Subject: Thruster for our AUV propulsion kits

Hello,

We supply propulsion and steering kits to builders of autonomous underwater vehicles. For our next kit we need a slim propeller thruster with its drive electronics built in. We expect to take 150 a year.

It sits in the vehicle's tail, propeller aft and plug forward, in two split clamp rings. The aft ring has an 83 mm bore and the forward one 95 mm. Each is 25 mm wide, and their centres are 100 mm apart. The propeller may sweep 270 mm at most. Overall length, with the connector, must stay under 460 mm, and mass in air under 6.5 kg.

At standstill we need 400 N ahead and 200 N astern. At the propeller we count on 1,750 r/min, 8 N m continuously and 12 N m for short peaks. It works for hours on end in seawater from -5 to 40 °C, down to 850 m, sealed to IP68. The hull carries sacrificial anodes. Weed and fishing line are common, and a stopped propeller must not damage the drive. Our workshop must be able to repair a damaged propeller, and replace whatever wears in the water, without opening the space that holds the electronics.

The vehicle gives 300 V DC, 6 A continuous (1,800 W) and 9 A for short peaks, through its own precharge and contactor. It also gives 24 V, a CAN bus and an earth. Everything passes through one connector that can be mated wet. When it is unplugged, its pins must fall below 60 V within 1 s.

We understand that you have turning, milling, grinding, sheet metal and welding in house, and suppliers for castings, forgings, mouldings, gear cutting, springs, printed parts, coatings, heat treatment and circuit boards.

Please send us a proposal.

Regards,
Head of Propulsion

The designer's answer:

**What the sea and the vehicle ask**

- Depth: 850 m is 85 bar, or 8.5 MPa.
- Power: 8 N m × 183 rad/s = 1,466 W at the propeller, which leaves 334 W of the 1,800 W for all losses.
- Thrust: 400 N ahead and 200 N astern. I size the astern bearing for the 220 N that I expect from the blades.
- Jam: the blades stop while the motor pushes.
- Fouled blade: one of three stops pulling, and 133 N × 85 mm tilts the propeller. Over 82 mm between its bearings, that is about 140 N on each; with the propeller's weight I take 150.

**Design decisions**

1. **No rotating seal.** A seal on a 15 mm shaft would have to run for hours at 85 bar, and the sea would push that shaft in with 8.5 × π/4 × 15² = 1,500 N, nearly four times the thrust. Oil filling with a compensator removes the pressure difference, but puts the electronics under 85 bar. I choose a dry housing and a magnetic coupling through a closed wall, so every seal is static. The coupling also slips when weed stops the blades suddenly, which spares the gear the motor's momentum.

2. **A small motor and one gear stage.** The 83 mm ring limits the motor. A 76 mm stator would leave 3.5 mm of wall, too little for M3 threads in the tube's ends, so the stator is 68 mm. With a 55 mm stack, 2.1 N m needs 17.5 kPa of shear in the air gap. Direct drive at that shear needs a 210 mm stack and makes the unit about 540 mm long, against the 460 allowed. A planetary stage gives 1 + 54/18 = 4:1, so the motor runs at 7,000 r/min.

3. **An aluminium housing that the sea closes.** Tube, can and cone are 6061-T6, hard or clear anodised. Tube and can hold about 0.44 litre of metal; in steel of the same shape they would add some 2.3 kg and break the mass limit. The can is 95 mm outside with a 4 mm wall: 2 × 8.5 × 47.5² / (47.5² − 43.5²) = 105 MPa. An endless tube of that section buckles at about 13 MPa. At the cone, the sea presses the joint shut with 8.5 × π/4 × 66² = 29 kN, so its six M3 screws have little to hold at depth. Two O-rings seal each end of the tube, with 2 mm cord squeezed 20 % in 1.6 mm of depth.

4. **A titanium barrier.** The wall between the magnets is 40 mm outside and 1.5 mm thick, in grade 2. Its hoop stress is 2 × 8.5 × 20² / (20² − 18.5²) = 118 MPa. Under the pressed-on journal sleeve, at the tightest fit, I estimate 195 MPa, against a yield of 275. Aluminium conducts about 14 times better, so the eddy currents, some 20 W in titanium by my estimate, would take most of the power margin. From magnet to magnet the gap is 3.7 mm.

5. **An open propeller with separate blades.** A duct would add thrust at rest, but weed and line wedge in its narrow tip gap. Three blades sweep 244 mm. Ideal flow needs about 845 W for 400 N, or 58 % of the shaft power. Pitch rises from 42 mm at the root to 122 at the tip, and camber is only 1.5 %, so that the blades also pull astern. The root section is 27 × 9 mm; I estimate 47 MPa there at full thrust. Each foot sits in a hub seat and is clamped by two M3 screws that pass through it. One corner is rounder, so it fits one way only. A one-piece propeller would be scrapped for one bent blade.

6. **Bearings that run in seawater.** Grooved phenolic laminate runs on hard-chromed 316, never on titanium, which galls. Ahead, thrust passes from a washer to a runner on the barrier's end, then through barrier and cone to the tube. It bypasses the gear. The washer bears about 0.5 MPa. Astern, a bush flange bears on a spindle washer with 0.7 MPa. The laminate also insulates the propeller from the housing.

7. **Torque along the drive.**
   - Motor: 2.1 N m × 4 gives 8.4 N m before losses in gear, barrier and bearings, for the rated 8, so only 5 % is in hand. The barrier takes 0.11 N m of that 0.4; gear and bearing friction must be added up before release, and the stack lengthened if they exceed the rest. The 12 N m peak takes a little over 3 N m.
   - Gear: at the peak, each sun mesh carries 3 N m / 3 / 7.2 mm = 139 N on about 9 mm of meshing width, with case-hardened teeth of module 0.8.
   - Key of the inner magnet rotor, when the coupling slips: 13 N m / 6 mm = 2,170 N on 18 mm², or 120 MPa.
   - Coupling: eight poles, 38 mm long. I estimate slip at 13 N m when warm.
   - Ball bearings: two 6002 carry the output shaft, 37 mm apart. A 6903 and a 6000, preloaded by a wave washer, carry the motor.

8. **Cooling and electronics.** The stator is shrunk into the tube by 0.1 mm, so its heat goes straight to the sea. Steel and aluminium part by 0.00075 mm/K at this diameter, so warm water doesn't loosen it. Three 77 × 61 mm boards, whose components, connectors aside, aren't in the model yet, stand over an aluminium carrier. A soft pad takes its heat to the can: about 5 K across that pad at an assumed 50 W. A fourth board reads the rotor with Hall sensors.

9. **Leads.** Phase leads and Hall leads pass through separate windows in the front end shield. The 300 V leads use latching 10 A plugs with an empty way beside each 300 V pin. Connector leads have a loop, so they are plugged in before the can slides on. The earth lead ties the housing to the hull's anodes.

**Making 150 a year**

- Housing, barrier, hub, bushes and journals: turned from bar or tube. Castings would need most of the same cuts, and bar has no pores to leak. Bearing and gear seats that must agree are cut in one chucking.
- Blades: ball-milled from both sides, on tabs at foot and tip.
- Sun and planets: 16MnCr5, hobbed and case-hardened, then ground at the bearing seats and raceways. Ring gear: 42CrMo4, broached.
- Outer magnets: potted between a 316 can and liner, which are laser-welded at both ends.
- Boards: etched and reflowed FR4.
- Bought: motor, magnets, ball bearings, needle cages, connector, O-rings, pads, plugs and fasteners.

**Assembly**

1. Shrink the stator into the tube.
2. Fit bearings, spacers, planet carrier, ring gear and aft shield into the cone.
3. Key on the inner magnets, screw on the barrier and press on the journal sleeve.
4. Put the motor rotor into the aft shield, turning the sun into mesh.
5. Join cone and tube on a mandrel, which keeps rotor and stator apart.
6. Fit the front shield, carrier, boards and plugs, then the can.
7. Vacuum test through the port, plug it, and pressure test at rated depth.
8. Build the propeller. Fit the runner, propeller, spindle washer, nut and cap.

For service, the cap and one M8 nut free the propeller. Blades, bushes and journals are then within reach, with the housing closed.

**Check against the brief**

| Target | Verdict |
|---|---|
| Clamp rings 83 and 95 mm | Met: cylinders about 90 and 114 mm long, clear of screws; 25 mm rings centred 40 and 140 mm from the cone fit |
| Sweep 270 mm | Met: 244 mm |
| Length 460 mm | Met: 413.5 mm with connector |
| Mass 6.5 kg | Met: about 5.5 kg, which leaves 1 kg for the boards' components |
| 400 N ahead, 200 N astern | To be tested: estimates are 400 and 220 N |
| 1,750 r/min, 8 and 12 N m, within 1,800 W | To be tested |
| 850 m, IP68 | To be tested, on every unit |
| -5 to 40 °C | To be tested, with bush play |
| Jammed propeller | To be tested: the coupling slips at a sudden stop; at a slow one the drive must cut the current, since its 12 N m peak stays below slip |
| Pins below 60 V in 1 s | To be tested: estimate 0.2 s, with a discharge circuit still to be drawn |
| Service with housing closed | Met for blades, bushes, runner and spindle washer; to be tested for the pressed journal sleeve and the bonded thrust washer; the sleeve's puller, with 0.25 mm of edge to grip, is to be worked out |
| One connector | Met: wet-mate, ten contacts, two for each 300 V pole, so 2 × 5 A for the 9 A peak |

Weak spots that stay open:

- The ahead thrust has no margin in the estimate. Larger blades of less pitch must be worked out; 26 mm of sweep is free. Thrust also falls as the vehicle speeds up: pitch near 0.7 radius is about 99 mm, so little is left towards 2.9 m/s.
- Slip lies only 8 % above peak torque. A field calculation must confirm it, or the magnets must grow longer.
- The magnets' liner is 0.8 mm thick and needs sound potting behind it at depth. Each outer magnet rotor needs its own pressure test, as the housing's comes before it is fitted.
- The insulated propeller gets no help from the hull's anodes. Where its aluminium meets stainless steel, scratched anodising will pit. The propeller must get an anode of its own.
- Silt will wear the wet bushes; their life is unknown. A wear run in silty water must set when to change them.
- Fishing line can enter the 1.5 mm gap ahead of the hub and reach its bush. A guard must be added.

design.py (build123d, millimetres) builds the pieces and their assembly, and ends with product, the parts list, where each made piece names the folder of its shop programs. Its other words: bodies: what moves as one, the first standing still; joins: how the copies of a body hold; joints: a tree, each at 0 in the pose drawn; flexible: thin and springy; couples: gears, screws, belts and cables; cables: drawn only; order: each copy with the way it comes from, and how far; show: about six seconds of the product at work; stands: false if it is held, hung or bolted down; mounted: what a wall, door or bench holds; planet: wheels on a carrier; part_of: the larger machine; yearly: how many are made in a year; spec: the ratings, loads, sizes and flows of such a product; drives: what moves each axis; tolerances: datums, sizes and fits that matter, by piece. Part 1 of 3:

FILE: design.py
"""Open-propeller AUV thruster: brushless motor, 4:1 planetary gear and magnetic coupling in a dry housing with its drive."""
import math
from functools import cache

from build123d import *


# The axis is the product's x, from the propeller to the connector; x = 0 is the seam of cone and tube.
# Each round piece has that axis as its z, and angles run from the top toward the viewer.
# A turned contour is rows of (diameter, z); "C" chamfers that corner, "R" rounds it, "arc" is a curve that ends there.
AXIS_HEIGHT = 76.5
SLIP_FIT = 0.04  # comes off a spigot
DOWEL_SLIP = 3.05
GLUE_GAP = 0.1  # on diameter
COATED_FIT = 0.08  # comes off a spigot where it or its bore keeps its anodising
CONE_FIT, CAN_FIT = 0.11, 0.14  # come off the housing's sealed spigots, which are anodised like their bores
M3_CLEAR, M3_POCKET = 3.4, 6
CORD, GROOVE_WIDTH, GROOVE_DEPTH = 2, 2.7, 1.6  # radial O-rings, squeezed 20 %
SIX = [30 + 60 * k for k in range(6)]
THREE, FOUR = [0, 120, 240], [0, 90, 180, 270]

# Motor: frameless, 12 slots, 8 poles
STATOR_D, STATOR_BORE, STATOR_X, STACK = 68, 38, 36, 55
END_TURNS, AIR_GAP, SLOTS, POLES = 8, 0.7, 12, 8
SHRINK_FIT = 0.1  # the tube is warmed to 140 C

# Motor tube
TUBE_D, TUBE_LENGTH = 83, 120
CAN_D, COLLAR_X, CAN_X = 95, 90.5, 94.5
CAN_MOUTH, CAN_BORE, MOUTH_LENGTH = 88, 87, 11
CONE_SEAT, SHIELD_SEAT = 66, 68.4
TUBE_GROOVES = [107.5, 113]
CAN_SCREW_X, CAN_SCREW_SUNK = 99.5, 0.2
CONE_SCREW_R = 37.5
SHIELD_SCREW_R, SHIELD_SCREWS = 38, [45, 135, 225, 315]
TAP_DEPTH = 8  # blind M3 threads
RADIAL_TAP_DEPTH = 6
TUBE_OUTSIDE = [
    (TUBE_D, 0, "C", 0.2), (TUBE_D, COLLAR_X), (CAN_D, COLLAR_X, "C", 2), (CAN_D, CAN_X, "C", 0.3),
    (CAN_MOUTH - 0.2, CAN_X), (CAN_MOUTH - 0.2, 104), (CAN_BORE - CAN_FIT, 105),
    (CAN_BORE - CAN_FIT, TUBE_LENGTH - 1.5), (CAN_BORE - 1.2, TUBE_LENGTH)]
TUBE_BORE = [
    (CONE_SEAT + 1.4, 0), (CONE_SEAT, 2), (CONE_SEAT, STATOR_X), (STATOR_D - SHRINK_FIT, STATOR_X),
    (STATOR_D - SHRINK_FIT, STATOR_X + STACK), (SHIELD_SEAT, STATOR_X + STACK + 1), (SHIELD_SEAT, TUBE_LENGTH, "C", 0.5)]

# Electronics can: z = 0 at its rim
CAN_LENGTH, CAN_CHAMFER, CAN_FACE_D, CAN_DOME = 138.5, 15.5, 56, 80
CAN_END, CAN_FLOOR_D = 12, 60
CONNECTOR_THREAD, CONNECTOR_PITCH = 12.7, 1.27  # 1/2-20 UNF
PRY_NOTCH, PRY_NOTCHES = (6, 1.5), [105, 285]  # for two screwdrivers, which lever the can off its O-rings
CAN_OUTSIDE = [(CAN_D, 0, "C", 0.3), (CAN_D, CAN_LENGTH - CAN_CHAMFER), (CAN_FACE_D, CAN_LENGTH, "arc", CAN_DOME)]
CAN_INSIDE = [
    (CAN_MOUTH + 1, 0), (CAN_MOUTH, 1), (CAN_MOUTH, MOUTH_LENGTH - 0.5), (CAN_BORE, MOUTH_LENGTH + 1),
    (CAN_BORE, CAN_LENGTH - CAN_END - 10), (CAN_FLOOR_D, CAN_LENGTH - CAN_END)]
CAN_PORT = [(CONNECTOR_THREAD, CAN_LENGTH - CAN_END), (CONNECTOR_THREAD, CAN_LENGTH)]

# Wet-mate bulkhead connector: z = 0 on the can's face
HEX_FLATS, HEX_LENGTH, SHELL_LENGTH, CONNECTOR_TURN = 19, 7.5, 9, 15
STEM_LENGTH = 12.7
PLUG_BODY_D, PLUG_BODY_LENGTH = 17.5, 14
PIN_D, PIN_SLEEVE_D, PIN_SLEEVE, PIN_TIP = 2.4, 3.2, 6.5, 4
PINS = [*[(6.2, angle) for angle in range(45, 360, 45)], *[(2.4, angle) for angle in THREE]]  # radius, angle; the gap in the ring lets the plug on one way only
FACE_RING, FACE_CORD = 14, 1.78  # AS568-015

# Planetary gear, 4:1
MODULE, SUN_TEETH, PLANET_TEETH, BACKLASH = 0.8, 18, 18, 0.06
RING_TEETH = SUN_TEETH + 2 * PLANET_TEETH
RATIO = 1 + RING_TEETH / SUN_TEETH
PLANET_R = MODULE * (SUN_TEETH + PLANET_TEETH) / 2
GEAR_X, RING_WIDTH, RING_D, RING_TIP_D = -3, 12, 58, 42
GEAR_SCREW_R, GEAR_SCREWS, GEAR_DOWEL = 26, [60, 180, 300], 120
PLANET_WIDTH, PLANET_PIN, PLANET_PIN_LENGTH, SHIM = 10, 5, 19.8, 0.3
PIN_PRESS, PLANET_PIN_PRESS = 0.02, 0.03
NEEDLE, NEEDLE_PLAY = 1.5, 0.01  # K5x8x10 runs on an h5 pin in a G6 bore
PLANET_BORE = PLANET_PIN + 2 * NEEDLE + NEEDLE_PLAY
CARRIER_D, CARRIER_WEB, CARRIER_GAP, CARRIER_PLATE, CARRIER_ROOM = 40, 6, 11, 3, 44
PLANET_X = GEAR_X + (CARRIER_GAP - PLANET_WIDTH) / 2
PLANET_OUTSIDE = [(MODULE * (PLANET_TEETH + 2), 0, "C", 0.3), (MODULE * (PLANET_TEETH + 2), PLANET_WIDTH, "C", 0.3)]
PLANET_INSIDE = [(PLANET_BORE, 0, "C", 0.3), (PLANET_BORE, PLANET_WIDTH, "C", 0.3)]
RING_OUTSIDE = [(RING_D - SLIP_FIT, 0, "C", 0.4), (RING_D - SLIP_FIT, RING_WIDTH, "C", 0.4)]
RING_INSIDE = [(RING_TIP_D, 0, "C", 0.8), (RING_TIP_D, RING_WIDTH, "C", 0.8)]  # leads the planets' teeth in
PLATE_OUTSIDE = [(CARRIER_D, 0, "C", 0.3), (CARRIER_D, CARRIER_PLATE, "C", 0.3)]
PLATE_INSIDE = [(18, 0, "C", 0.3), (18, CARRIER_PLATE, "C", 0.3)]

# Ball bearings of clearance C3, shielded (2Z), so that the test vacuum passes them: bore, outside, width, outside of the inner ring
OUTPUT_BEARING, AFT_BEARING, FRONT_BEARING = (15, 32, 9, 20.4), (17, 30, 7, 21.2), (10, 26, 8, 15.1)
OUTPUT_BEARINGS_X, AFT_BEARING_X, FRONT_BEARING_X = [-60, -23], 18, 108
BEARING_PRESS = 0.01  # at most: h5 below it makes a k5 seat
SPACER_LENGTH, SPACER_BORE = OUTPUT_BEARINGS_X[1] - OUTPUT_BEARINGS_X[0] - OUTPUT_BEARING[2], 27
CLIP_X, CLIP_GROOVE_D, CLIP_GROOVE = OUTPUT_BEARINGS_X[1] + OUTPUT_BEARING[2], 33.7, 1.3  # DIN 472, 32 x 1.2
SPACER_OUTSIDE = [(OUTPUT_BEARING[1] - 0.15, 0, "C", 0.3), (OUTPUT_BEARING[1] - 0.15, SPACER_LENGTH, "C", 0.3)]
SPACER_INSIDE = [(SPACER_BORE, 0, "C", 0.3), (SPACER_BORE, SPACER_LENGTH, "C", 0.3)]
INNER_SPACER_D, INNER_SPACER_END = SPACER_BORE - 0.6, 2  # the outer spacer centres it, and its ends back the inner rings while the shaft is pressed in
INNER_SPACER_OUTSIDE = [
    (19, 0, "C", 0.3), (19, INNER_SPACER_END), (INNER_SPACER_D, INNER_SPACER_END, "C", 0.5),
    (INNER_SPACER_D, SPACER_LENGTH - INNER_SPACER_END, "C", 0.5), (19, SPACER_LENGTH - INNER_SPACER_END), (19, SPACER_LENGTH, "C", 0.3)]
INNER_SPACER_INSIDE = [(OUTPUT_BEARING[0] + 0.1, 0, "C", 0.5), (OUTPUT_BEARING[0] + 0.1, SPACER_LENGTH, "C", 0.5)]

# Cone
CONE_LENGTH, CONE_SMALL_D, CONE_CURVE = 31, 62.5, 150
CONE_POCKET_X = -3.5
CONE_SPIGOT, CONE_GROOVES = 15, [3.5, 8.7]
BARRIER_PILOT, PILOT_LENGTH, PILOT_GROOVE = 44, 6, -35.5
NOSE_D, NOSE_X = 36.4, OUTPUT_BEARINGS_X[0] - 2
BARRIER_SCREW_R, BARRIER_TAP_DEPTH = 27, 9
PORT_X, PORT_D = -6.6, 5
PORT_FLOOR_R, PORT_TAP_DEPTH = 33.5, 6.5
PORT_MOUTH, PORT_BORE, PORT_LEAD_IN = 6, 4.5, 60  # a countersink squeezes the O-ring into the reamed bore
PORT_DRILL, PORT_UNREAMED = 4.8, 0.5
CONE_OUTSIDE = [
    (NOSE_D, NOSE_X, "C", 0.5), (NOSE_D, -CONE_LENGTH - PILOT_LENGTH), (BARRIER_PILOT - COATED_FIT, -CONE_LENGTH - PILOT_LENGTH, "C", 0.6),
    (BARRIER_PILOT - COATED_FIT, -CONE_LENGTH), (CONE_SMALL_D, -CONE_LENGTH), (TUBE_D, -0.3, "arc", CONE_CURVE), (TUBE_D, 0),
    (CONE_SEAT - CONE_FIT, 0), (CONE_SEAT - CONE_FIT, CONE_SPIGOT, "C", 0.8)]
CONE_BORE = [
    (28, NOSE_X), (28, OUTPUT_BEARINGS_X[0]), (OUTPUT_BEARING[1], OUTPUT_BEARINGS_X[0]), (OUTPUT_BEARING[1], -10, "C", 0.5),
    (CARRIER_ROOM, -10), (CARRIER_ROOM, GEAR_X), (RING_D, GEAR_X), (RING_D, CONE_SPIGOT, "C", 0.5)]

# Test plug: z = 0 under its head
PLUG_HEAD, PLUG_SHANK, PLUG_SLOT = 5.4, 5, (1, 1)
PLUG_RING, PLUG_GROOVE = (2.5, 1.5), (1.4, 3.4, 2.6)  # bore, cord; from, to, root diameter
PLUG_RELIEF = (-1.3, 0, 2.3)
PLUG_OUTSIDE = [(3, -PLUG_SHANK, "C", 0.4), (3, 0), (4.4, 0), (PORT_D - 0.06, 0.9), (PORT_D - 0.06, PLUG_HEAD)]

# Water-lubricated bearings: grooved laminate on hard-chromed journals, all changed without opening the housing
HUB_PLAY, TAIL_PLAY = 0.5, 0.4  # as machined, with room for coats, pressing in and swelling
END_PLAY, BUSH_PRESS = 0.2, 0.1
JOURNAL_PRESS = 0.08  # keeps the sleeve tight where the sea shrinks the barrier under it
JOURNAL_SEAT, JOURNAL_LENGTH, HUB_BUSH_BORE, BUSH_SEAT, HUB_BUSH = 40.2, 8.5, 42.2, 45, 7.5
SPINDLE_D, TAIL_BUSH_BORE, TAIL_BUSH_SEAT, WEB = 8, 12, 16, 3
RUNNER_D, RUNNER_DISC, THRUST_WASHER = 40, 2.5, 3  # ahead, 0.46 MPa
TAIL_FLANGE_D, TAIL_FLANGE, SPINDLE_WASHER, WASHER_PILOT = 26, 2.5, 2.5, 1  # astern
WATER_GROOVE, WATER_GROOVE_DEPTH = 3, 0.6
FACE_GROOVE, FACE_GROOVE_DEPTH = 4, 1.5  # round, so that they wedge water under the lands either way
TAIL_BUSH = WEB + TAIL_FLANGE
RUNNER_LENGTH = RUNNER_DISC + THRUST_WASHER + TAIL_BUSH + 2 * END_PLAY + WASHER_PILOT
JOURNAL_OUTSIDE = [(HUB_BUSH_BORE - HUB_PLAY, 0, "C", 0.3), (HUB_BUSH_BORE - HUB_PLAY, JOURNAL_LENGTH)]
JOURNAL_INSIDE = [(JOURNAL_SEAT - JOURNAL_PRESS, 0), (JOURNAL_SEAT - JOURNAL_PRESS, JOURNAL_LENGTH, "C", 0.3)]
HUB_BUSH_OUTSIDE = [(BUSH_SEAT + BUSH_PRESS, 0, "C", 0.3), (BUSH_SEAT + BUSH_PRESS, HUB_BUSH, "C", 0.3)]
HUB_BUSH_INSIDE = [(HUB_BUSH_BORE, 0, "C", 0.3), (HUB_BUSH_BORE, HUB_BUSH, "C", 0.3)]
RUNNER_OUTSIDE = [
    (TAIL_BUSH_BORE - TAIL_PLAY, -RUNNER_LENGTH, "C", 0.3), (TAIL_BUSH_BORE - TAIL_PLAY, -RUNNER_DISC, "R", 0.8), (RUNNER_D, -RUNNER_DISC, "C", 0.3), (RUNNER_D, 0, "C", 0.3)]
RUNNER_INSIDE = [(SPINDLE_D + 0.05, -RUNNER_LENGTH, "C", 0.2), (SPINDLE_D + 0.05, 0, "C", 0.7)]
TAIL_BUSH_OUTSIDE = [
    (TAIL_FLANGE_D, -TAIL_FLANGE, "C", 0.2), (TAIL_FLANGE_D, 0, "C", 0.2), (TAIL_BUSH_SEAT + BUSH_PRESS, 0), (TAIL_BUSH_SEAT + BUSH_PRESS, WEB, "C", 0.3)]
TAIL_BUSH_INSIDE = [(TAIL_BUSH_BORE, -TAIL_FLANGE, "C", 0.3), (TAIL_BUSH_BORE, WEB, "C", 0.3)]
SPINDLE_WASHER_OUTSIDE = [(TAIL_FLANGE_D, -SPINDLE_WASHER, "C", 0.3), (TAIL_FLANGE_D, 0, "C", 0.2)]
SPINDLE_WASHER_INSIDE = [  # the runner's end centres it
    (8.4, -SPINDLE_WASHER), (8.4, -WASHER_PILOT), (TAIL_BUSH_BORE - TAIL_PLAY + 0.1, -WASHER_PILOT), (TAIL_BUSH_BORE - TAIL_PLAY + 0.1, 0, "C", 0.2)]

# Barrier with spindle: z = 0 on the cone; its flange is the narrow ring
FLANGE_D, FLANGE_LENGTH, HUB_GAP = 64, 12, 1.5
BARRIER_D, BARRIER_WALL, BARRIER_LENGTH, BARRIER_END, BARRIER_CORNER = 40, 1.5, 91, 6.5, 3  # for 85 bar outside
BARRIER_ROOM = BARRIER_D - 2 * BARRIER_WALL
BARRIER_POCKET, JOURNAL_STOP = 3.5, 41.2
JOURNAL_FRONT = -FLANGE_LENGTH - HUB_GAP
NUT_SEAT = WASHER_PILOT - BARRIER_LENGTH - RUNNER_LENGTH - SPINDLE_WASHER
SPINDLE_END = NUT_SEAT - 7.8
SPINDLE_RELIEF = (NUT_SEAT + 0.5, NUT_SEAT + 2.5, 6.4)
BARRIER_OUTSIDE = [
    (SPINDLE_D, SPINDLE_END, "C", 0.8), (SPINDLE_D, -BARRIER_LENGTH, "R", 0.5), (BARRIER_D, -BARRIER_LENGTH, "C", 1),
    (BARRIER_D, JOURNAL_FRONT - JOURNAL_LENGTH - 1), (JOURNAL_SEAT, JOURNAL_FRONT - JOURNAL_LENGTH), (JOURNAL_SEAT, JOURNAL_FRONT),
    (JOURNAL_STOP, JOURNAL_FRONT), (JOURNAL_STOP, -FLANGE_LENGTH, "R", 1), (FLANGE_D, -FLANGE_LENGTH, "C", 0.5), (FLANGE_D, 0, "C", 0.5)]
BARRIER_BORE = [
    (30, BARRIER_END - BARRIER_LENGTH), (BARRIER_ROOM, BARRIER_END - BARRIER_LENGTH, "R", BARRIER_CORNER), (BARRIER_ROOM, -PILOT_LENGTH - 0.4, "C", 0.4),
    (BARRIER_PILOT, -PILOT_LENGTH - 0.4, "R", 0.8), (BARRIER_PILOT, -1.6), (BARRIER_PILOT + 1.2, 0)]

# Magnetic coupling: eight poles a rotor, spaced by flats inside and ribs outside; slips at 13 N m when warm
MAGNET_X, MAGNET_LENGTH, MAGNET_ARC, COUPLING_POLES = -113, 38, 40, 8
CORE_FLATS, INNER_MAGNET_D, OUTER_MAGNET = 23, 35.3, (42.7, 50.7)
SLEEVE_D, SLEEVE_WALL = 36, 0.3
CORE_D, CORE_X, CORE_BORE, CORE_RECESS = 25, OUTPUT_BEARINGS_X[0] - 0.1, 12, 7
CORE_LENGTH = CORE_X - MAGNET_X
CORE_OUTSIDE = [
    (CORE_D, 0, "C", 0.3), (CORE_D, MAGNET_LENGTH), (31, MAGNET_LENGTH), (31, MAGNET_LENGTH + 2, "C", 0.3),
    (20, MAGNET_LENGTH + 2), (20, CORE_LENGTH, "C", 0.3)]
CORE_INSIDE = [(16, 0, "C", 0.3), (16, CORE_RECESS), (CORE_BORE, CORE_RECESS), (CORE_BORE, CORE_LENGTH, "C", 0.4)]

# Keys DIN 6885 A
KEY, KEY_LENGTH, KEY_SUNK, KEYWAY_RISE = 4, 16, 2.5, 1.8
OUTPUT_KEY_X, ROTOR_KEY_X = -77, STATOR_X + STACK / 2

# Output shaft with planet carrier: z = 0 at the carrier's face
OUTPUT_END, OUTPUT_TAP_DEPTH = MAGNET_X + CORE_RECESS + 0.5 - GEAR_X, 12
OUTPUT_OUTSIDE = [
    (CORE_BORE - 0.02, OUTPUT_END, "C", 0.5), (CORE_BORE - 0.02, CORE_X - GEAR_X), (OUTPUT_BEARING[0] + BEARING_PRESS, CORE_X - GEAR_X, "C", 0.4),
    (OUTPUT_BEARING[0] + BEARING_PRESS, CLIP_X - GEAR_X), (19, CLIP_X - GEAR_X), (19, -CARRIER_WEB, "R", 1),
    (CARRIER_D, -CARRIER_WEB, "C", 0.4), (CARRIER_D, 0, "C", 0.4)]

# Motor shaft with sun gear: z = 0 at the sun's end
SHAFT_X, SUN_WIDTH, SUN_NECK, ROTOR_BORE = GEAR_X + 1, 10.5, 12, 16
SENSOR_MAGNET_X, SENSOR_MAGNET = 95, (13, 34, 4)  # clear of the Hall board's screws even with the wave washer knocked flat
MANDREL_TAP_DEPTH = 8  # M5, for the mandrel that keeps the air gap while the stator goes over the rotor
SHAFT_LENGTH = FRONT_BEARING_X + FRONT_BEARING[2] - SHAFT_X
SHAFT_COLLAR = (AFT_BEARING_X + AFT_BEARING[2] - SHAFT_X, STATOR_X - SHAFT_X, 21)  # from, to, diameter
SHAFT_GROOVE = (STATOR_X + STACK - SHAFT_X, STATOR_X + STACK + 1.1 - SHAFT_X, 15.2)  # DIN 471, 16 x 1
SHAFT_NECK = (SUN_WIDTH, AFT_BEARING_X - 1 - SHAFT_X, SUN_NECK)
SHAFT_OUTSIDE = [
    (MODULE * (SUN_TEETH + 2), 0, "C", 0.5), (MODULE * (SUN_TEETH + 2), SHAFT_NECK[1]),
    (AFT_BEARING[0] + BEARING_PRESS, SHAFT_NECK[1] + 1), (AFT_BEARING[0] + BEARING_PRESS, SHAFT_COLLAR[0]),
    (SHAFT_COLLAR[2], SHAFT_COLLAR[0], "C", 0.3), (SHAFT_COLLAR[2], SHAFT_COLLAR[1], "C", 0.3),
    (ROTOR_BORE - 0.02, SHAFT_COLLAR[1]), (ROTOR_BORE - 0.02, SENSOR_MAGNET_X - SHAFT_X, "C", 0.4),
    (SENSOR_MAGNET[0] - GLUE_GAP, SENSOR_MAGNET_X - SHAFT_X), (SENSOR_MAGNET[0] - GLUE_GAP, FRONT_BEARING_X - SHAFT_X, "C", 0.3),
    (FRONT_BEARING[0] + BEARING_PRESS, FRONT_BEARING_X - SHAFT_X), (FRONT_BEARING[0] + BEARING_PRESS, SHAFT_LENGTH, "C", 0.5)]

# Aft end shield, which also covers the gear: z = 0 on the ring gear
AFT_SHIELD_X, AFT_FLANGE = GEAR_X + RING_WIDTH, 6
AFT_SEAT = AFT_BEARING_X - AFT_SHIELD_X
AFT_LENGTH, AFT_HUB_D = AFT_SEAT + AFT_BEARING[2] + 4, 36  # the bore centres the bearing before the sun meets the planets
AFT_OUTSIDE = [(RING_D - SLIP_FIT, 0, "C", 0.4), (RING_D - SLIP_FIT, AFT_FLANGE, "C", 0.4), (AFT_HUB_D, AFT_FLANGE, "R", 1), (AFT_HUB_D, AFT_LENGTH, "C", 0.5)]
AFT_INSIDE = [(CARRIER_ROOM, 0, "C", 0.3), (CARRIER_ROOM, 3), (26, 3), (26, AFT_SEAT), (AFT_BEARING[1], AFT_SEAT), (AFT_BEARING[1], AFT_LENGTH, "C", 0.6)]

# Front end shield: z = 0 on the tube's end
FRONT_FLANGE, FRONT_PILOT, FRONT_POCKET, FRONT_HUB_D = 6, 4, 3.2, 46
FRONT_HUB = FRONT_BEARING_X - 2 - TUBE_LENGTH
WAVE_ROOM = 2
FRONT_FLOOR = FRONT_BEARING_X + FRONT_BEARING[2] + WAVE_ROOM - TUBE_LENGTH
WINDOW, WINDOW_R, WINDOWS = (22, 8), 28, [0, 90]  # for the winding's leads and the Hall lead
LEAD_SLEEVE_WALL, LEAD_SLEEVE_PROUD = 1, 1
HALL_SCREW_R, HALL_SCREWS = 19, [0, 180]
FRONT_OUTSIDE = [
    (FRONT_HUB_D, FRONT_HUB, "C", 0.4), (FRONT_HUB_D, -FRONT_PILOT), (SHIELD_SEAT - SLIP_FIT, -FRONT_PILOT, "C", 0.5), (SHIELD_SEAT - SLIP_FIT, 0),
    (85, 0, "C", 0.3), (85, FRONT_FLANGE, "C", 0.5)]
FRONT_INSIDE = [(FRONT_BEARING[1], FRONT_HUB, "C", 0.6), (FRONT_BEARING[1], FRONT_FLOOR), (19, FRONT_FLOOR), (19, FRONT_FLANGE, "C", 0.3)]

# Propeller hub: z = 0 at its front face
HUB_D, HUB_X, HUB_LENGTH = 62, JOURNAL_FRONT - CONE_LENGTH, 31.5
ROOT_ANGLE, BLADES = 22, 3
FOOT_X, FOOT_WIDTH, FOOT_THICK, FOOT_FLOOR = -67, 30, 14, 22.5  # the blades' seats
FOOT_CORNER, FOOT_KEY = 3.5, 8  # one corner is rounder, so that a blade goes in one way only
FOOT_PLAY, CLAMP_GAP = 0.1, 0.2
SEAT_FRONT = FOOT_X + FOOT_THICK - HUB_X
HUB_SCREW_R, HUB_SCREW_SPREAD, HUB_POCKET, HUB_HOLE = 26.5, 11, 5, 3.2
HUB_SCREWS = [360 / BLADES * k + side * HUB_SCREW_SPREAD for k in range(BLADES) for side in (-1, 1)]
HUB_PILOT, HUB_BORE = 58, 42.8
HUB_STEP = FOOT_X + CLAMP_GAP - HUB_X
HUB_OUTSIDE = [(HUB_D, -HUB_LENGTH, "C", 0.2), (HUB_D, 0, "C", 0.4)]
HUB_INSIDE = [
    (HUB_PILOT, -HUB_LENGTH, "C", 0.4), (HUB_PILOT, HUB_STEP), (HUB_BORE, HUB_STEP, "C", 0.3), (HUB_BORE, -HUB_BUSH), (BUSH_SEAT, -HUB_BUSH), (BUSH_SEAT, 0, "C", 0.4)]

# Blade: z = 0 at the foot's aft face, x along the root's radius
CAMBER, EDGE = 0.015, 0.5  # nearly flat, for 400 N ahead and 220 N astern at rest from 1750 rpm
ROOT_FILLET = 2  # the root bends with 47 MPa at that thrust
BLADE_ROWS = [  # radius, skew, rake from the foot's aft face, chord, thickness, pitch
    (26, 0, 5.3, 26, 9.5, 36), (31, 0, 6.1, 27, 9, 42), (45, 1.5, 8.2, 35, 7, 60), (62, 5.5, 8.7, 41, 5.4, 78), (80, 11, 6.9, 44, 4, 95),
    (97, 17, 4.9, 42, 2.9, 108), (110, 22.5, 4, 36, 2.2, 116), (118, 26, 4, 24, 1.7, 120), (122, 28, 4, 12, 1.3, 122)]
THICKNESS_FORM = [(0.02, 0.29), (0.08, 0.55), (0.2, 0.83), (0.4, 1), (0.6, 0.88), (0.8, 0.5), (1, 0)]  # NACA 65A

# Outer magnet rotor: can and liner are welded shut round the magnets and their return ring; z = 0 on the blades' feet
MAGNET_CAN_D, MAGNET_CAN_BORE, MAGNET_CAN_TAP_DEPTH = 57, 55.6, 5.3
LINER_BORE, LINER_FLANGE, LINER_HEAD_D, LINER_TAIL_D, WELD_SUNK = 41, 2, 44, 35.5, 0.3
LINER_D = OUTER_MAGNET[0] - GLUE_GAP  # the liner sits in the can without play at both seams
TAIL_X, CAP_THREAD, FINE_PITCH = -140, 32, 1
WEB_X = -CONE_LENGTH - BARRIER_LENGTH - RUNNER_DISC - END_PLAY - THRUST_WASHER  # the front face of the liner's web, which takes the thrust
MAGNETS_AFT, WEB_AFT, LINER_END, PILOT_END = MAGNET_X - FOOT_X, WEB_X - WEB - FOOT_X, TAIL_X + 0.5 - FOOT_X, HUB_X - HUB_LENGTH - FOOT_X
MAGNET_CAN_END = MAGNETS_AFT - LINER_FLANGE
MAGNET_CAN_OUTSIDE = [
    (MAGNET_CAN_D, MAGNET_CAN_END), (MAGNET_CAN_D, PILOT_END), (HUB_PILOT - COATED_FIT, PILOT_END, "C", 0.2), (HUB_PILOT - COATED_FIT, 0, "C", 0.4)]
MAGNET_CAN_INSIDE = [
    (MAGNET_CAN_BORE, MAGNET_CAN_END), (MAGNET_CAN_BORE, MAGNETS_AFT + MAGNET_LENGTH),
    (LINER_D, MAGNETS_AFT + MAGNET_LENGTH, "C", 0.4), (LINER_D, 0, "C", WELD_SUNK)]
LINER_OUTSIDE = [
    (LINER_TAIL_D, LINER_END, "C", 0.3), (LINER_TAIL_D, WEB_AFT), (LINER_HEAD_D, WEB_AFT, "C", 0.8), (LINER_HEAD_D, MAGNET_CAN_END, "R", 0.5),
    (MAGNET_CAN_BORE, MAGNET_CAN_END), (MAGNET_CAN_BORE, MAGNETS_AFT, "C", 0.3), (LINER_D, MAGNETS_AFT), (LINER_D, -WELD_SUNK)]
LINER_INSIDE = [
    (CAP_THREAD, LINER_END, "C", 0.3), (CAP_THREAD, WEB_AFT), (TAIL_BUSH_SEAT, WEB_AFT, "C", 0.4), (TAIL_BUSH_SEAT, WEB_AFT + WEB),
    (LINER_BORE, WEB_AFT + WEB), (LINER_BORE, -WELD_SUNK, "C", 0.2)]
LINER_RELIEF = (WEB_AFT - 2.5, WEB_AFT, CAP_THREAD + 0.4)
RETURN_LENGTH, RIB_D, RIB_PLAY = MAGNET_LENGTH - 0.2, 48.8, 0.4  # the play is in degrees
RETURN_OUTSIDE = [(MAGNET_CAN_BORE - GLUE_GAP, 0, "C", 0.3), (MAGNET_CAN_BORE - GLUE_GAP, RETURN_LENGTH, "C", 0.5)]
RETURN_INSIDE = [(RIB_D, 0, "C", 0.5), (RIB_D, RETURN_LENGTH, "C", 0.5)]
WASHER_OUTSIDE = [(LINER_BORE - GLUE_GAP, 0, "C", 0.4), (LINER_BORE - GLUE_GAP, THRUST_WASHER)]
WASHER_INSIDE = [(TAIL_BUSH_SEAT, 0), (TAIL_BUSH_SEAT, THRUST_WASHER)]

# Hub fairing, a cover that the cap holds on the liner's head: z = 0 at its front rim
FAIRING_X, TAIL_D, TAIL_CURVE, CURVE_X = HUB_X - HUB_LENGTH - 0.2, 38, 66, -102
FAIRING_END, FAIRING_SEAT, FAIRING_STEP = TAIL_X - FAIRING_X, WEB_X - WEB - FAIRING_X, MAGNET_X - LINER_FLANGE - WELD_SUNK - FAIRING_X
FAIRING_OUTSIDE = [(TAIL_D, FAIRING_END), (HUB_D, CURVE_X - FAIRING_X, "arc", TAIL_CURVE), (HUB_D, 0, "C", 0.2)]
FAIRING_INSIDE = [
    (LINER_TAIL_D + 2 * GLUE_GAP, FAIRING_END), (LINER_TAIL_D + 2 * GLUE_GAP, FAIRING_SEAT, "C", 0.4), (LINER_HEAD_D + 1, FAIRING_SEAT),
    (LINER_HEAD_D + 1, FAIRING_STEP, "C", 0.4), (MAGNET_CAN_D + GLUE_GAP, FAIRING_STEP), (MAGNET_CAN_D + GLUE_GAP, 0, "C", 0.4)]

# Hub cap: z = 0 on the fairing's end
CAP_RIM = 4
CAP_CROWN, CAP_SPIGOT, CAP_FLOOR, CAP_STEP, NUT_ROOM, WASHER_ROOM = 7, 7, -5, 2.3, 18, 28
CAP_HOLE, CAP_HOLE_R = 3, 7  # for a pin spanner and the flushing water
CAP_RELIEF = (0, 2, CAP_THREAD - 1.4)
CAP_OUTSIDE = [(20, -CAP_CROWN), (TAIL_D - 1.5, -CAP_RIM), (TAIL_D, 0), (CAP_THREAD, 0), (CAP_THREAD, CAP_SPIGOT, "C", 0.6)]
CAP_INSIDE = [(NUT_ROOM, CAP_FLOOR), (NUT_ROOM, CAP_STEP), (WASHER_ROOM, CAP_STEP), (WASHER_ROOM, CAP_SPIGOT, "C", 0.2)]

# Boards and their carrier: x along the axis, z up
BOARD, BOARD_LENGTH, BOARD_WIDTH, BOARD_CORNER, BOARD_HOLE = 1.6, 77, 61, 3, 3.2
SLED_X, SLED_LENGTH, SLED_WIDTH, POWER_Z = TUBE_LENGTH + FRONT_FLANGE, 84.5, 64, -23
SLED_FLANGE, SLED_TOP, SLED_HOLE_Z, SLED_SCREW_Y = 4, -12, -18, 20
PAD, PAD_GAP, BOARD_PAD_SIZE, BOARD_PAD_Y = 1, 0.8, (50, 42), 11
WALL_PAD, WALL_PAD_GAP, WALL_PAD_ARC = 1.5, 1.3, 80  # soft, so that the can slides over it by hand
SLED_R, SLED_BED = CAN_BORE / 2 - WALL_PAD_GAP, POWER_Z - PAD_GAP
EARTH_Z, EARTH_WASHER, EARTH_LUG, LUG_LENGTH, LUG_BARREL = -33, 0.4, 0.8, 11, 3.4
BOARDS_X = SLED_X + SLED_LENGTH - BOARD_LENGTH / 2
POSTS = [(x, y) for x in (-34.5, 34.5) for y in (-26.5, 26.5)]
LOW_POST, HIGH_POST, POST_STUD, LEAD_RELIEF = 18, 15, 6, 5
POST_TAP_DEPTH, ROOM_CORNER = 6, 4.5
NOTCH_DEPTH, NOTCH_WIDTH, NOTCH_CORNER = 10, 24, 2  # the upper boards leave the power plugs open
PAD_BED = (-BOARD_PAD_SIZE[0] / 2 - 1, BOARD_PAD_SIZE[0] / 2 + 1)
LEAD_ROOMS = [(-31.5, 0, 16, 44), (32.5, 0, 18, 46), (0, -16, 52, 21)]  # x, y, length, width; the pad overhangs them, for creepage from the tracks that leave it
CONTROL_Z = POWER_Z + BOARD + LOW_POST
CAPACITOR_Z = CONTROL_Z + BOARD + HIGH_POST
HALL_D, HALL_BORE, HALL_FLAT, HALL_X = 64, FRONT_BEARING[1] + 1, 24, TUBE_LENGTH + FRONT_HUB  # the board passes over the bearing

# Sockets: JST VH with an empty way beside each 300 V pin, JST GH for signals; x, y and turn on their boards
VH_PITCH, VH_BASE, VH_MATED, VH_POST, VH_TAIL, VH_HOLE = 3.96, 3.2, 16.5, 1.14, 3.7, 1.7
PHASE_WAYS, LINK_WAYS, INLET_WAYS = (0, 2, 4), (0, 2), (0, 2, 3)  # the ways that have a pin
GH_PITCH, GH_THICK, GH_DEPTH, GH_MATED = 1.25, 4.25, 4.05, 7.3
PHASE_SOCKET, LINK_SOCKET, INLET_SOCKET = (-33, 0, 90), (33.5, 0, -90), (15, -2, -90)
LINK_WIRES, WIRE_HOLE = [(22, VH_PITCH), (22, -VH_PITCH)], 1.6
HALL_SOCKET, SIGNAL_SOCKET, THERMISTOR_SOCKET = (-23.5, -27.5, 0), (20, 27.5, 180), (-35.5, 17, -90)
STACK_PITCH, STACK_PIN, STACK_SOCKET, STACK_Y, LEG_PITCH = 2, 0.5, 4.5, -17, 17
STACK_PINS = [STACK_PITCH * k for k in (2, 1, -1, -2)]
STACK_HEADERS = [*[(1 + LEG_PITCH * k, STACK_Y, 0) for k in (-1, 0, 1)], (-32, STACK_Y, 90)]  # the three legs' gates, the sensors
WINDING_END, STEM_X = STATOR_X + STACK + END_TURNS, CAN_X + CAN_LENGTH - STEM_LENGTH  # where the leads begin
LEADS_Z, SIDE_Y, TURN_X, LOOP_X = 27, 35, 213.5, 134  # their ways


# ---------------------------------------------------------------- sketches and places

def polar(radius, angle):
    return radius * math.cos(math.radians(angle)), radius * math.sin(math.radians(angle))


def circle_of(radius, angles, z=0):
    return [(*polar(radius, angle), z) for angle in angles]


def contour(rows, inside=False):
    """Rows with their chamfers and radii worked out, as (diameter, z, radius of the arc that ends there; + bulges outward)."""
    corners = [Vector(d / 2, z) for d, z, *_ in rows]
    along_face = Vector(1 if inside else -1, 0)
    corners = [corners[0] + along_face, *corners, corners[-1] + along_face]
    points = []
    for before, corner, after, (_, _, *detail) in zip(corners, corners[1:], corners[2:], rows):
        kind, size = detail or ("", 0)
        back, on = (before - corner).normalized(), (after - corner).normalized()
        if kind == "C":
            points += [(corner + back * size, 0), (corner + on * size, 0)]
        elif kind == "R":
            leg = size / math.tan(math.radians(back.get_angle(on)) / 2)
            points += [(corner + back * leg, 0), (corner + on * leg, math.copysign(size, on.cross(back).Z))]
        else:
            points.append((corner, size))
    return [(round(2 * p.X, 4), round(p.Y, 4), radius) for p, radius in points]


def half_section(rows, inside=False):
    """The face between a turned contour and the axis."""
    points = contour(rows, inside)
    with BuildSketch(Plane.XZ) as section:
        with BuildLine():
            for (d0, z0, _), (d1, z1, radius) in zip(points, points[1:]):
                if radius:
                    RadiusArc((d0 / 2, z0), (d1 / 2, z1), -radius)
                else:
                    Line((d0 / 2, z0), (d1 / 2, z1))
            Polyline((points[-1][0] / 2, points[-1][1]), (0, points[-1][1]), (0, points[0][1]), (points[0][0] / 2, points[0][1]))
        make_face()
    return section.sketch


def groove_section(start, end, root, mouth):
    with BuildSketch(Plane.XZ) as section:
        with Locations(((root + mouth) / 4, (start + end) / 2)):
            Rectangle(abs(mouth - root) / 2, end - start)
    return section.sketch


def ring_groove(start, bore):
    """From, to and root diameter of the groove for an O-ring that seals in that bore."""
    return start, start + GROOVE_WIDTH, bore - 2 * GROOVE_DEPTH


def drilled_section(d, depth, tap=0):
    """A blind hole from z = 0 down, with the drill's point; a tapped one is drilled three pitches past its thread."""
    pitch = {0: 0, 3: 0.5, 5: 0.8}[tap]
    core, floor = (d - pitch) / 2, -depth - 3 * pitch
    rows = [(0, 0), (d / 2, 0), (d / 2, -depth), *([(core, -depth), (core, floor)] if tap else []), (0, floor - core * math.tan(math.radians(20)))]
    with BuildSketch(Plane.XZ) as section:
        Polygon(*rows, align=None)
    return section.sketch


@cache
def blind_hole(d, depth, tap=0):
    with BuildPart() as hole:
        revolve(drilled_section(d, depth, tap), Axis.Z)
    return hole.part


def facing_aft(places):
    """Places whose z points aft."""
    return [Location(place, (180, 0, 0)) for place in places]


def radial(radius, angle, z):
    """A place on a round piece whose z points outward, and whose x lies along the axis."""
    return Plane((*polar(radius, angle), z), x_dir=(0, 0, 1), z_dir=(*polar(1, angle), 0)).location


def gear_outline(teeth, root_d, tip_d, thinning):
    """Involute teeth of 20 degrees, the first one on +x."""
    pitch_r = MODULE * teeth / 2
    base_r = pitch_r * math.cos(math.radians(20))

    def half_angle(radius):
        roll = lambda r: math.tan(math.acos(min(base_r / r, 1))) - math.acos(min(base_r / r, 1))
        return math.degrees((math.pi * MODULE / 2 - thinning) / (2 * pitch_r) + roll(pitch_r) - roll(radius))

    start = max(base_r, root_d / 2)
    radii = [start, (start + tip_d / 2) / 2, tip_d / 2]
    with BuildSketch() as outline:
        with BuildLine():
            for k in range(teeth):
                middle, step = 360 / teeth * k, 360 / teeth
                for side in (-1, 1):
                    ThreePointArc(*[polar(r, middle + side * half_angle(r)) for r in radii])
                    if start > root_d / 2:
                        Line(polar(root_d / 2, middle + side * half_angle(start)), polar(start, middle + side * half_angle(start)))
                ThreePointArc(*[polar(tip_d / 2, middle + side * half_angle(tip_d / 2)) for side in (-1, 0, 1)])
                ThreePointArc(*[polar(root_d / 2, middle + a) for a in (half_angle(start), step / 2, step - half_angle(start))])
        make_face()
    return outline.sketch


@cache
def tooth_gaps(teeth):
    """What the hob takes out of a pinion."""
    with BuildSketch() as gaps:
        Circle(MODULE * (teeth + 4) / 2)
        add(gear_outline(teeth, MODULE * (teeth - 2.5), MODULE * (teeth + 2.1), BACKLASH), mode=Mode.SUBTRACT)
    return gaps.sketch


@cache
def ring_opening():
    """The toothed opening of the ring gear, with a tooth on +x."""
    return gear_outline(RING_TEETH, RING_TIP_D, MODULE * (RING_TEETH + 2.5), -BACKLASH).rotate(Axis.Z, 180 / RING_TEETH)


def keyseat(shaft_d, z):
    with BuildSketch(Plane(radial(shaft_d / 2 - KEY_SUNK, 0, z))) as seat:
        SlotOverall(KEY_LENGTH, KEY)
    return seat.sketch


def keyway(bore):
    with BuildSketch() as way:
        Rectangle(bore / 2 + KEYWAY_RISE, KEY, align=(Align.MIN, Align.CENTER))
    return way.sketch


def sector(bore, outside, angle):
    with BuildSketch() as face:
        with BuildLine():
            arcs = [CenterArc((0, 0), d / 2, -angle / 2, angle) for d in (bore, outside)]
            for end in (0, 1):
                Line(arcs[0] @ end, arcs[1] @ end)
        make_face()
    return face.sketch


def blade_section(radius, skew, rake, chord, thickness, pitch):
    """A cambered section square to its radius; the leading edge lies toward +y and +z."""
    angle = math.atan(pitch / (2 * math.pi * radius))
    outward, ahead = Vector(*polar(1, -skew)), Vector(*polar(1, 90 - skew))
    plane = Plane(outward * radius + Vector(0, 0, rake), x_dir=ahead * math.cos(angle) + Vector(0, 0, math.sin(angle)), z_dir=outward)
    back, face = [[(chord * (0.5 - s), chord * CAMBER * (4 * s * (1 - s) - 0.5) + side * ((thickness - EDGE * s) * t + EDGE * s) / 2)
                   for s, t in THICKNESS_FORM] for side in (1, -1)]
    nose = (chord / 2, -chord * CAMBER / 2)
    steps = [math.sqrt(s) for s, _ in THICKNESS_FORM]
    curve = Edge.make_spline([Vector(p) for p in [*back[::-1], nose, *face]], parameters=[*[-s for s in steps[::-1]], 0, *steps])
    return plane * Face(Wire([curve, Edge.make_line(face[-1], back[-1])]))


def foot_outline(front, thick, width):
    """A blade's foot or its seat, seen along the radius; front is the z of the face that the screws draw it against."""
    with BuildSketch(Plane(radial(FOOT_FLOOR, 0, front - thick / 2))) as outline:
        Rectangle(thick, width)
        from_key = Axis((0, 0, 0), (-1, -1, 0))  # the key is the front corner at the trailing edge
        fillet(outline.vertices().sort_by(from_key)[1:], FOOT_CORNER)
        fillet(outline.vertices().sort_by(from_key)[0], FOOT_KEY)
    return outline.sketch


# ---------------------------------------------------------------- housing

def make_motor_tube():
    with BuildPart() as tube:
        revolve(half_section(TUBE_OUTSIDE), Axis.Z)
        revolve(half_section(TUBE_BORE, inside=True), Axis.Z, mode=Mode.SUBTRACT)
        for z in TUBE_GROOVES:
            revolve(groove_section(*ring_groove(z, CAN_BORE), CAN_D), Axis.Z, mode=Mode.SUBTRACT)
        with Locations(*facing_aft(circle_of(CONE_SCREW_R, SIX)), *circle_of(SHIELD_SCREW_R, SHIELD_SCREWS, TUBE_LENGTH)):
            add(blind_hole(3, TAP_DEPTH, tap=3), mode=Mode.SUBTRACT)
        with Locations(*[radial(CAN_MOUTH / 2, angle, CAN_SCREW_X) for angle in SIX]):
            add(blind_hole(3, RADIAL_TAP_DEPTH, tap=3), mode=Mode.SUBTRACT)
    return tube.part


def make_electronics_can():
    with BuildPart() as can:
        revolve(half_section(CAN_OUTSIDE), Axis.Z)
        revolve(half_section(CAN_INSIDE, inside=True), Axis.Z, mode=Mode.SUBTRACT)
        revolve(half_section(CAN_PORT, inside=True), Axis.Z, mode=Mode.SUBTRACT)
        with Locations(*[radial(CAN_D / 2 - CAN_SCREW_SUNK, angle, CAN_SCREW_X - CAN_X) for angle in SIX]):
            CounterSinkHole(M3_CLEAR / 2, 3.36, depth=5, counter_sink_angle=90)
            Cone(3.36, 3.36 + 0.5, 0.5, align=(Align.CENTER, Align.CENTER, Align.MIN), mode=Mode.SUBTRACT)
        with Locations(*[radial(CAN_D / 2, angle, 0) for angle in PRY_NOTCHES]):
            Box(2 * PRY_NOTCH[1], PRY_NOTCH[0], 10, mode=Mode.SUBTRACT)
    return can.part


def port_bore():
    """Seal bore, lead-in and mouth of the test port, from its floor outward."""
    lead_in = (PORT_MOUTH - PORT_D) / 2 / math.tan(math.radians(PORT_LEAD_IN / 2))
    with BuildPart() as bore:
        revolve(half_section([(PORT_DRILL, 0), (PORT_DRILL, PORT_UNREAMED), (PORT_D, PORT_UNREAMED), (PORT_D, PORT_BORE),
                              (PORT_MOUTH, PORT_BORE + lead_in), (PORT_MOUTH, 10)]), Axis.Z)
    return bore.part


def make_cone():
    with BuildPart() as cone:
        revolve(half_section(CONE_OUTSIDE), Axis.Z)
        revolve(half_section(CONE_BORE, inside=True), Axis.Z, mode=Mode.SUBTRACT)
        for z in CONE_GROOVES:
            revolve(groove_section(*ring_groove(z, CONE_SEAT), CONE_SEAT), Axis.Z, mode=Mode.SUBTRACT)
        revolve(groove_section(*ring_groove(PILOT_GROOVE, BARRIER_PILOT), BARRIER_PILOT), Axis.Z, mode=Mode.SUBTRACT)
        revolve(groove_section(CLIP_X, CLIP_X + CLIP_GROOVE, CLIP_GROOVE_D, 30), Axis.Z, mode=Mode.SUBTRACT)
        with Locations(*circle_of(CONE_SCREW_R, SIX, CONE_POCKET_X)):  # scalloped screw pockets
            Cylinder(M3_POCKET / 2 + 0.25, CONE_LENGTH, align=(Align.CENTER, Align.CENTER, Align.MAX), mode=Mode.SUBTRACT)
            Cylinder(M3_CLEAR / 2, -2 * CONE_POCKET_X, mode=Mode.SUBTRACT)
        with Locations(*facing_aft(circle_of(BARRIER_SCREW_R, SIX, -CONE_LENGTH))):
            add(blind_hole(3, BARRIER_TAP_DEPTH, tap=3), mode=Mode.SUBTRACT)
        with Locations(*circle_of(GEAR_SCREW_R, GEAR_SCREWS, GEAR_X)):
            add(blind_hole(3, TAP_DEPTH + 0.5, tap=3), mode=Mode.SUBTRACT)
        with Locations(*circle_of(GEAR_SCREW_R, [GEAR_DOWEL], GEAR_X)):
            add(blind_hole(3 - PIN_PRESS, 6), mode=Mode.SUBTRACT)
        with Locations(radial(PORT_FLOOR_R, 0, PORT_X)):  # vacuum test port
            add(port_bore(), mode=Mode.SUBTRACT)
            Cylinder(1.5, PORT_TAP_DEPTH, align=(Align.CENTER, Align.CENTER, Align.MAX), mode=Mode.SUBTRACT)
            Cylinder(1.25, PORT_FLOOR_R - 20, align=(Align.CENTER, Align.CENTER, Align.MAX), mode=Mode.SUBTRACT)
    return cone.part


def make_test_plug():
    with BuildPart() as plug:
        revolve(half_section(PLUG_OUTSIDE), Axis.Z)
        for groove in (PLUG_GROOVE, PLUG_RELIEF):
            revolve(groove_section(*groove, PORT_D), Axis.Z, mode=Mode.SUBTRACT)
        with Locations((0, 0, PLUG_HEAD)):
            Box(2 * PORT_D, PLUG_SLOT[0], 2 * PLUG_SLOT[1], mode=Mode.SUBTRACT)
    return plug.part


def make_barrier():
    with BuildPart() as barrier:
        revolve(half_section(BARRIER_OUTSIDE), Axis.Z)
        revolve(half_section(BARRIER_BORE, inside=True), Axis.Z, mode=Mode.SUBTRACT)
        revolve(groove_section(*SPINDLE_RELIEF, 9), Axis.Z, mode=Mode.SUBTRACT)
        with Locations(*facing_aft(circle_of(BARRIER_SCREW_R, SIX, -FLANGE_LENGTH))):
            CounterBoreHole(M3_CLEAR / 2, M3_POCKET / 2, BARRIER_POCKET, depth=FLANGE_LENGTH)
    return barrier.part


def make_aft_end_shield():
    with BuildPart() as shield:
        revolve(half_section(AFT_OUTSIDE), Axis.Z)
        revolve(half_section(AFT_INSIDE, inside=True), Axis.Z, mode=Mode.SUBTRACT)
        with Locations(*circle_of(GEAR_SCREW_R, GEAR_SCREWS, AFT_FLANGE)):
            Hole(M3_CLEAR / 2, AFT_FLANGE)
    return shield.part


def make_front_end_shield():
    with BuildPart() as shield:
        revolve(half_section(FRONT_OUTSIDE), Axis.Z)
        revolve(half_section(FRONT_INSIDE, inside=True), Axis.Z, mode=Mode.SUBTRACT)
        with Locations(*circle_of(SHIELD_SCREW_R, SHIELD_SCREWS, FRONT_FLANGE)):
            CounterBoreHole(M3_CLEAR / 2, M3_POCKET / 2, FRONT_POCKET, depth=FRONT_FLANGE)
        with BuildSketch(Plane.XY.offset(FRONT_FLANGE)):
            with Locations(*[Location(polar(WINDOW_R, angle), angle + 90) for angle in WINDOWS]):
                SlotOverall(*WINDOW)
        extrude(amount=-FRONT_FLANGE - FRONT_PILOT, mode=Mode.SUBTRACT)
        with Locations(*facing_aft(circle_of(HALL_SCREW_R, HALL_SCREWS, FRONT_HUB))):
            add(blind_hole(3, 6, tap=3), mode=Mode.SUBTRACT)
        with Locations(*[(SLED_HOLE_Z, y, FRONT_FLANGE) for y in (-SLED_SCREW_Y, SLED_SCREW_Y)]):
            Hole(1.5, FRONT_FLANGE + FRONT_PILOT)
        with Locations((SLED_HOLE_Z, 0, FRONT_FLANGE)):
            add(blind_hole(3 - PIN_PRESS, 7), mode=Mode.SUBTRACT)
    return shield.part

# ---------------------------------------------------------------- drive train

def make_motor_shaft():
    with BuildPart() as shaft:
        revolve(half_section(SHAFT_OUTSIDE), Axis.Z)
        for groove in (SHAFT_NECK, SHAFT_GROOVE):
            revolve(groove_section(*groove, SHAFT_COLLAR[2]), Axis.Z, mode=Mode.SUBTRACT)
        extrude(tooth_gaps(SUN_TEETH), SUN_WIDTH, mode=Mode.SUBTRACT)
        extrude(keyseat(ROTOR_BORE, ROTOR_KEY_X - SHAFT_X), KEY, mode=Mode.SUBTRACT)
        with Locations((0, 0, SHAFT_LENGTH)):
            add(blind_hole(5, MANDREL_TAP_DEPTH, tap=5), mode=Mode.SUBTRACT)
    return shaft.part


def make_planet_gear():
    with BuildPart() as planet:
        revolve(half_section(PLANET_OUTSIDE), Axis.Z)
        revolve(half_section(PLANET_INSIDE, inside=True), Axis.Z, mode=Mode.SUBTRACT)
        extrude(tooth_gaps(PLANET_TEETH), PLANET_WIDTH, mode=Mode.SUBTRACT)
    return planet.part


def make_ring_gear():
    with BuildPart() as ring:
        revolve(half_section(RING_OUTSIDE), Axis.Z)
        revolve(half_section(RING_INSIDE, inside=True), Axis.Z, mode=Mode.SUBTRACT)
        extrude(ring_opening(), RING_WIDTH, mode=Mode.SUBTRACT)
        with Locations(*circle_of(GEAR_SCREW_R, GEAR_SCREWS)):
            Hole(M3_CLEAR / 2)
        with Locations(*circle_of(GEAR_SCREW_R, [GEAR_DOWEL])):
            Hole(DOWEL_SLIP / 2)
    return ring.part


def make_output_shaft():
    with BuildPart() as shaft:
        revolve(half_section(OUTPUT_OUTSIDE), Axis.Z)
        with Locations(*circle_of(PLANET_R, THREE)):
            Hole((PLANET_PIN - PLANET_PIN_PRESS) / 2, CARRIER_WEB)
        extrude(keyseat(CORE_BORE, OUTPUT_KEY_X - GEAR_X), KEY, mode=Mode.SUBTRACT)
        with Locations(*facing_aft([(0, 0, OUTPUT_END)])):
            add(blind_hole(5, OUTPUT_TAP_DEPTH, tap=5), mode=Mode.SUBTRACT)
    return shaft.part


def make_carrier_plate():
    with BuildPart() as plate:
        revolve(half_section(PLATE_OUTSIDE), Axis.Z)
        revolve(half_section(PLATE_INSIDE, inside=True), Axis.Z, mode=Mode.SUBTRACT)
        with Locations(*circle_of(PLANET_R, THREE)):
            Hole((PLANET_PIN - PLANET_PIN_PRESS) / 2)
    return plate.part


def make_bearing_spacer():
    with BuildPart() as spacer:
        revolve(half_section(SPACER_OUTSIDE), Axis.Z)
        revolve(half_section(SPACER_INSIDE, inside=True), Axis.Z, mode=Mode.SUBTRACT)
    return spacer.part


def make_inner_spacer():
    with BuildPart() as spacer:
        revolve(half_section(INNER_SPACER_OUTSIDE), Axis.Z)
        revolve(half_section(INNER_SPACER_INSIDE, inside=True), Axis.Z, mode=Mode.SUBTRACT)
    return spacer.part


def make_coupling_core():
    with BuildPart() as core:
        revolve(half_section(CORE_OUTSIDE), Axis.Z)
        revolve(half_section(CORE_INSIDE, inside=True), Axis.Z, mode=Mode.SUBTRACT)
        extrude(keyway(CORE_BORE), CORE_LENGTH, mode=Mode.SUBTRACT)
        with BuildSketch():  # a flat for each magnet
            Circle(CORE_D)
            RegularPolygon(CORE_FLATS / 2, COUPLING_POLES, major_radius=False, rotation=180 / COUPLING_POLES, mode=Mode.SUBTRACT)
        extrude(amount=MAGNET_LENGTH, mode=Mode.SUBTRACT)
    return core.part


def make_magnet_sleeve():
    return make_ring(SLEEVE_D - 2 * SLEEVE_WALL, SLEEVE_D, MAGNET_LENGTH)


# ---------------------------------------------------------------- propeller

def make_propeller_hub():
    with BuildPart() as hub:
        revolve(half_section(HUB_OUTSIDE), Axis.Z)
        revolve(half_section(HUB_INSIDE, inside=True), Axis.Z, mode=Mode.SUBTRACT)
        for k in range(BLADES):
            extrude(foot_outline(SEAT_FRONT, FOOT_THICK + FOOT_PLAY, FOOT_WIDTH).rotate(Axis.Z, 360 / BLADES * k), HUB_D, mode=Mode.SUBTRACT)
        with Locations(*circle_of(HUB_SCREW_R, HUB_SCREWS)):
            CounterBoreHole(HUB_HOLE / 2, M3_POCKET / 2, HUB_POCKET, depth=-HUB_STEP)
    return hub.part


@cache
def blade_foil():
    with BuildPart() as foil:
        loft([blade_section(*row) for row in BLADE_ROWS])
    return foil.part


def blade_foot():
    with BuildPart() as foot:
        extrude(foot_outline(FOOT_THICK, FOOT_THICK, FOOT_WIDTH - FOOT_PLAY), HUB_D / 2)
        Cylinder(HUB_D / 2, 4 * FOOT_THICK, mode=Mode.INTERSECT)  # flush with the hub
    return foot.part


@cache
def make_blade():
    with BuildPart() as blade:
        add(blade_foot())
        add(blade_foil())
        top = blade.faces().filter_by(GeomType.CYLINDER).sort_by(SortBy.AREA)[-1]
        fillet(top.inner_wires()[0].edges(), ROOT_FILLET)
        with Locations(*circle_of(HUB_SCREW_R, HUB_SCREWS[:2])):
            Hole(HUB_HOLE / 2)
    return blade.part


def make_magnet_can():
    with BuildPart() as can:
        revolve(half_section(MAGNET_CAN_OUTSIDE), Axis.Z)
        revolve(half_section(MAGNET_CAN_INSIDE, inside=True), Axis.Z, mode=Mode.SUBTRACT)
        with Locations(*circle_of(HUB_SCREW_R, HUB_SCREWS)):
            add(blind_hole(3, MAGNET_CAN_TAP_DEPTH, tap=3), mode=Mode.SUBTRACT)
    return can.part


@cache
def return_opening():
    """The bore of the return ring, with a bed for each magnet."""
    with BuildSketch() as opening:
        Circle(RIB_D / 2)
        with PolarLocations(0, COUPLING_POLES):
            add(sector(OUTER_MAGNET[0], OUTER_MAGNET[1] + GLUE_GAP, MAGNET_ARC + RIB_PLAY))
    return opening.sketch


def make_return_ring():
    with BuildPart() as ring:
        revolve(half_section(RETURN_OUTSIDE), Axis.Z)
        revolve(half_section(RETURN_INSIDE, inside=True), Axis.Z, mode=Mode.SUBTRACT)
        extrude(return_opening(), RETURN_LENGTH, mode=Mode.SUBTRACT)
    return ring.part


def make_hub_liner():
    with BuildPart() as liner:
        revolve(half_section(LINER_OUTSIDE), Axis.Z)
        revolve(half_section(LINER_INSIDE, inside=True), Axis.Z, mode=Mode.SUBTRACT)
        revolve(groove_section(*LINER_RELIEF, CAP_THREAD - 2), Axis.Z, mode=Mode.SUBTRACT)
    return liner.part


def make_hub_fairing():
    with BuildPart() as fairing:
        revolve(half_section(FAIRING_OUTSIDE), Axis.Z)
        revolve(half_section(FAIRING_INSIDE, inside=True), Axis.Z, mode=Mode.SUBTRACT)
    return fairing.part


def make_hub_cap():
    with BuildPart() as cap:
        revolve(half_section(CAP_OUTSIDE), Axis.Z)
        revolve(half_section(CAP_INSIDE, inside=True), Axis.Z, mode=Mode.SUBTRACT)
        revolve(groove_section(*CAP_RELIEF, CAP_THREAD + 1), Axis.Z, mode=Mode.SUBTRACT)
        with Locations(*circle_of(CAP_HOLE_R, [0, 180])):
            Hole(CAP_HOLE / 2)
    return cap.part


def water_grooves(bore, angles):
    return circle_of(bore / 2 + WATER_GROOVE_DEPTH - WATER_GROOVE / 2, angles)


def face_grooves(z, angles):
    """The axes of round grooves that run outward along a thrust face."""
    return [radial(0, angle, z) for angle in angles]


def make_hub_bush():
    with BuildPart() as bush:
        revolve(half_section(HUB_BUSH_OUTSIDE), Axis.Z)
        revolve(half_section(HUB_BUSH_INSIDE, inside=True), Axis.Z, mode=Mode.SUBTRACT)
        with Locations(*water_grooves(HUB_BUSH_BORE, SIX)):
            Hole(WATER_GROOVE / 2)
    return bush.part


def make_tail_bush():
    with BuildPart() as bush:
        revolve(half_section(TAIL_BUSH_OUTSIDE), Axis.Z)
        revolve(half_section(TAIL_BUSH_INSIDE, inside=True), Axis.Z, mode=Mode.SUBTRACT)
        with Locations(*water_grooves(TAIL_BUSH_BORE, THREE)):
            Hole(WATER_GROOVE / 2)
        with Locations(*face_grooves(FACE_GROOVE_DEPTH - FACE_GROOVE / 2 - TAIL_FLANGE, THREE)):
            Cylinder(FACE_GROOVE / 2, TAIL_FLANGE_D, align=(Align.CENTER, Align.CENTER, Align.MIN), mode=Mode.SUBTRACT)
    return bush.part


def make_thrust_washer():
    with BuildPart() as washer:
        revolve(half_section(WASHER_OUTSIDE), Axis.Z)
        revolve(half_section(WASHER_INSIDE, inside=True), Axis.Z, mode=Mode.SUBTRACT)
        with Locations(*face_grooves(THRUST_WASHER - FACE_GROOVE_DEPTH + FACE_GROOVE / 2, FOUR)):
            Cylinder(FACE_GROOVE / 2, LINER_BORE, align=(Align.CENTER, Align.CENTER, Align.MIN), mode=Mode.SUBTRACT)
    return washer.part
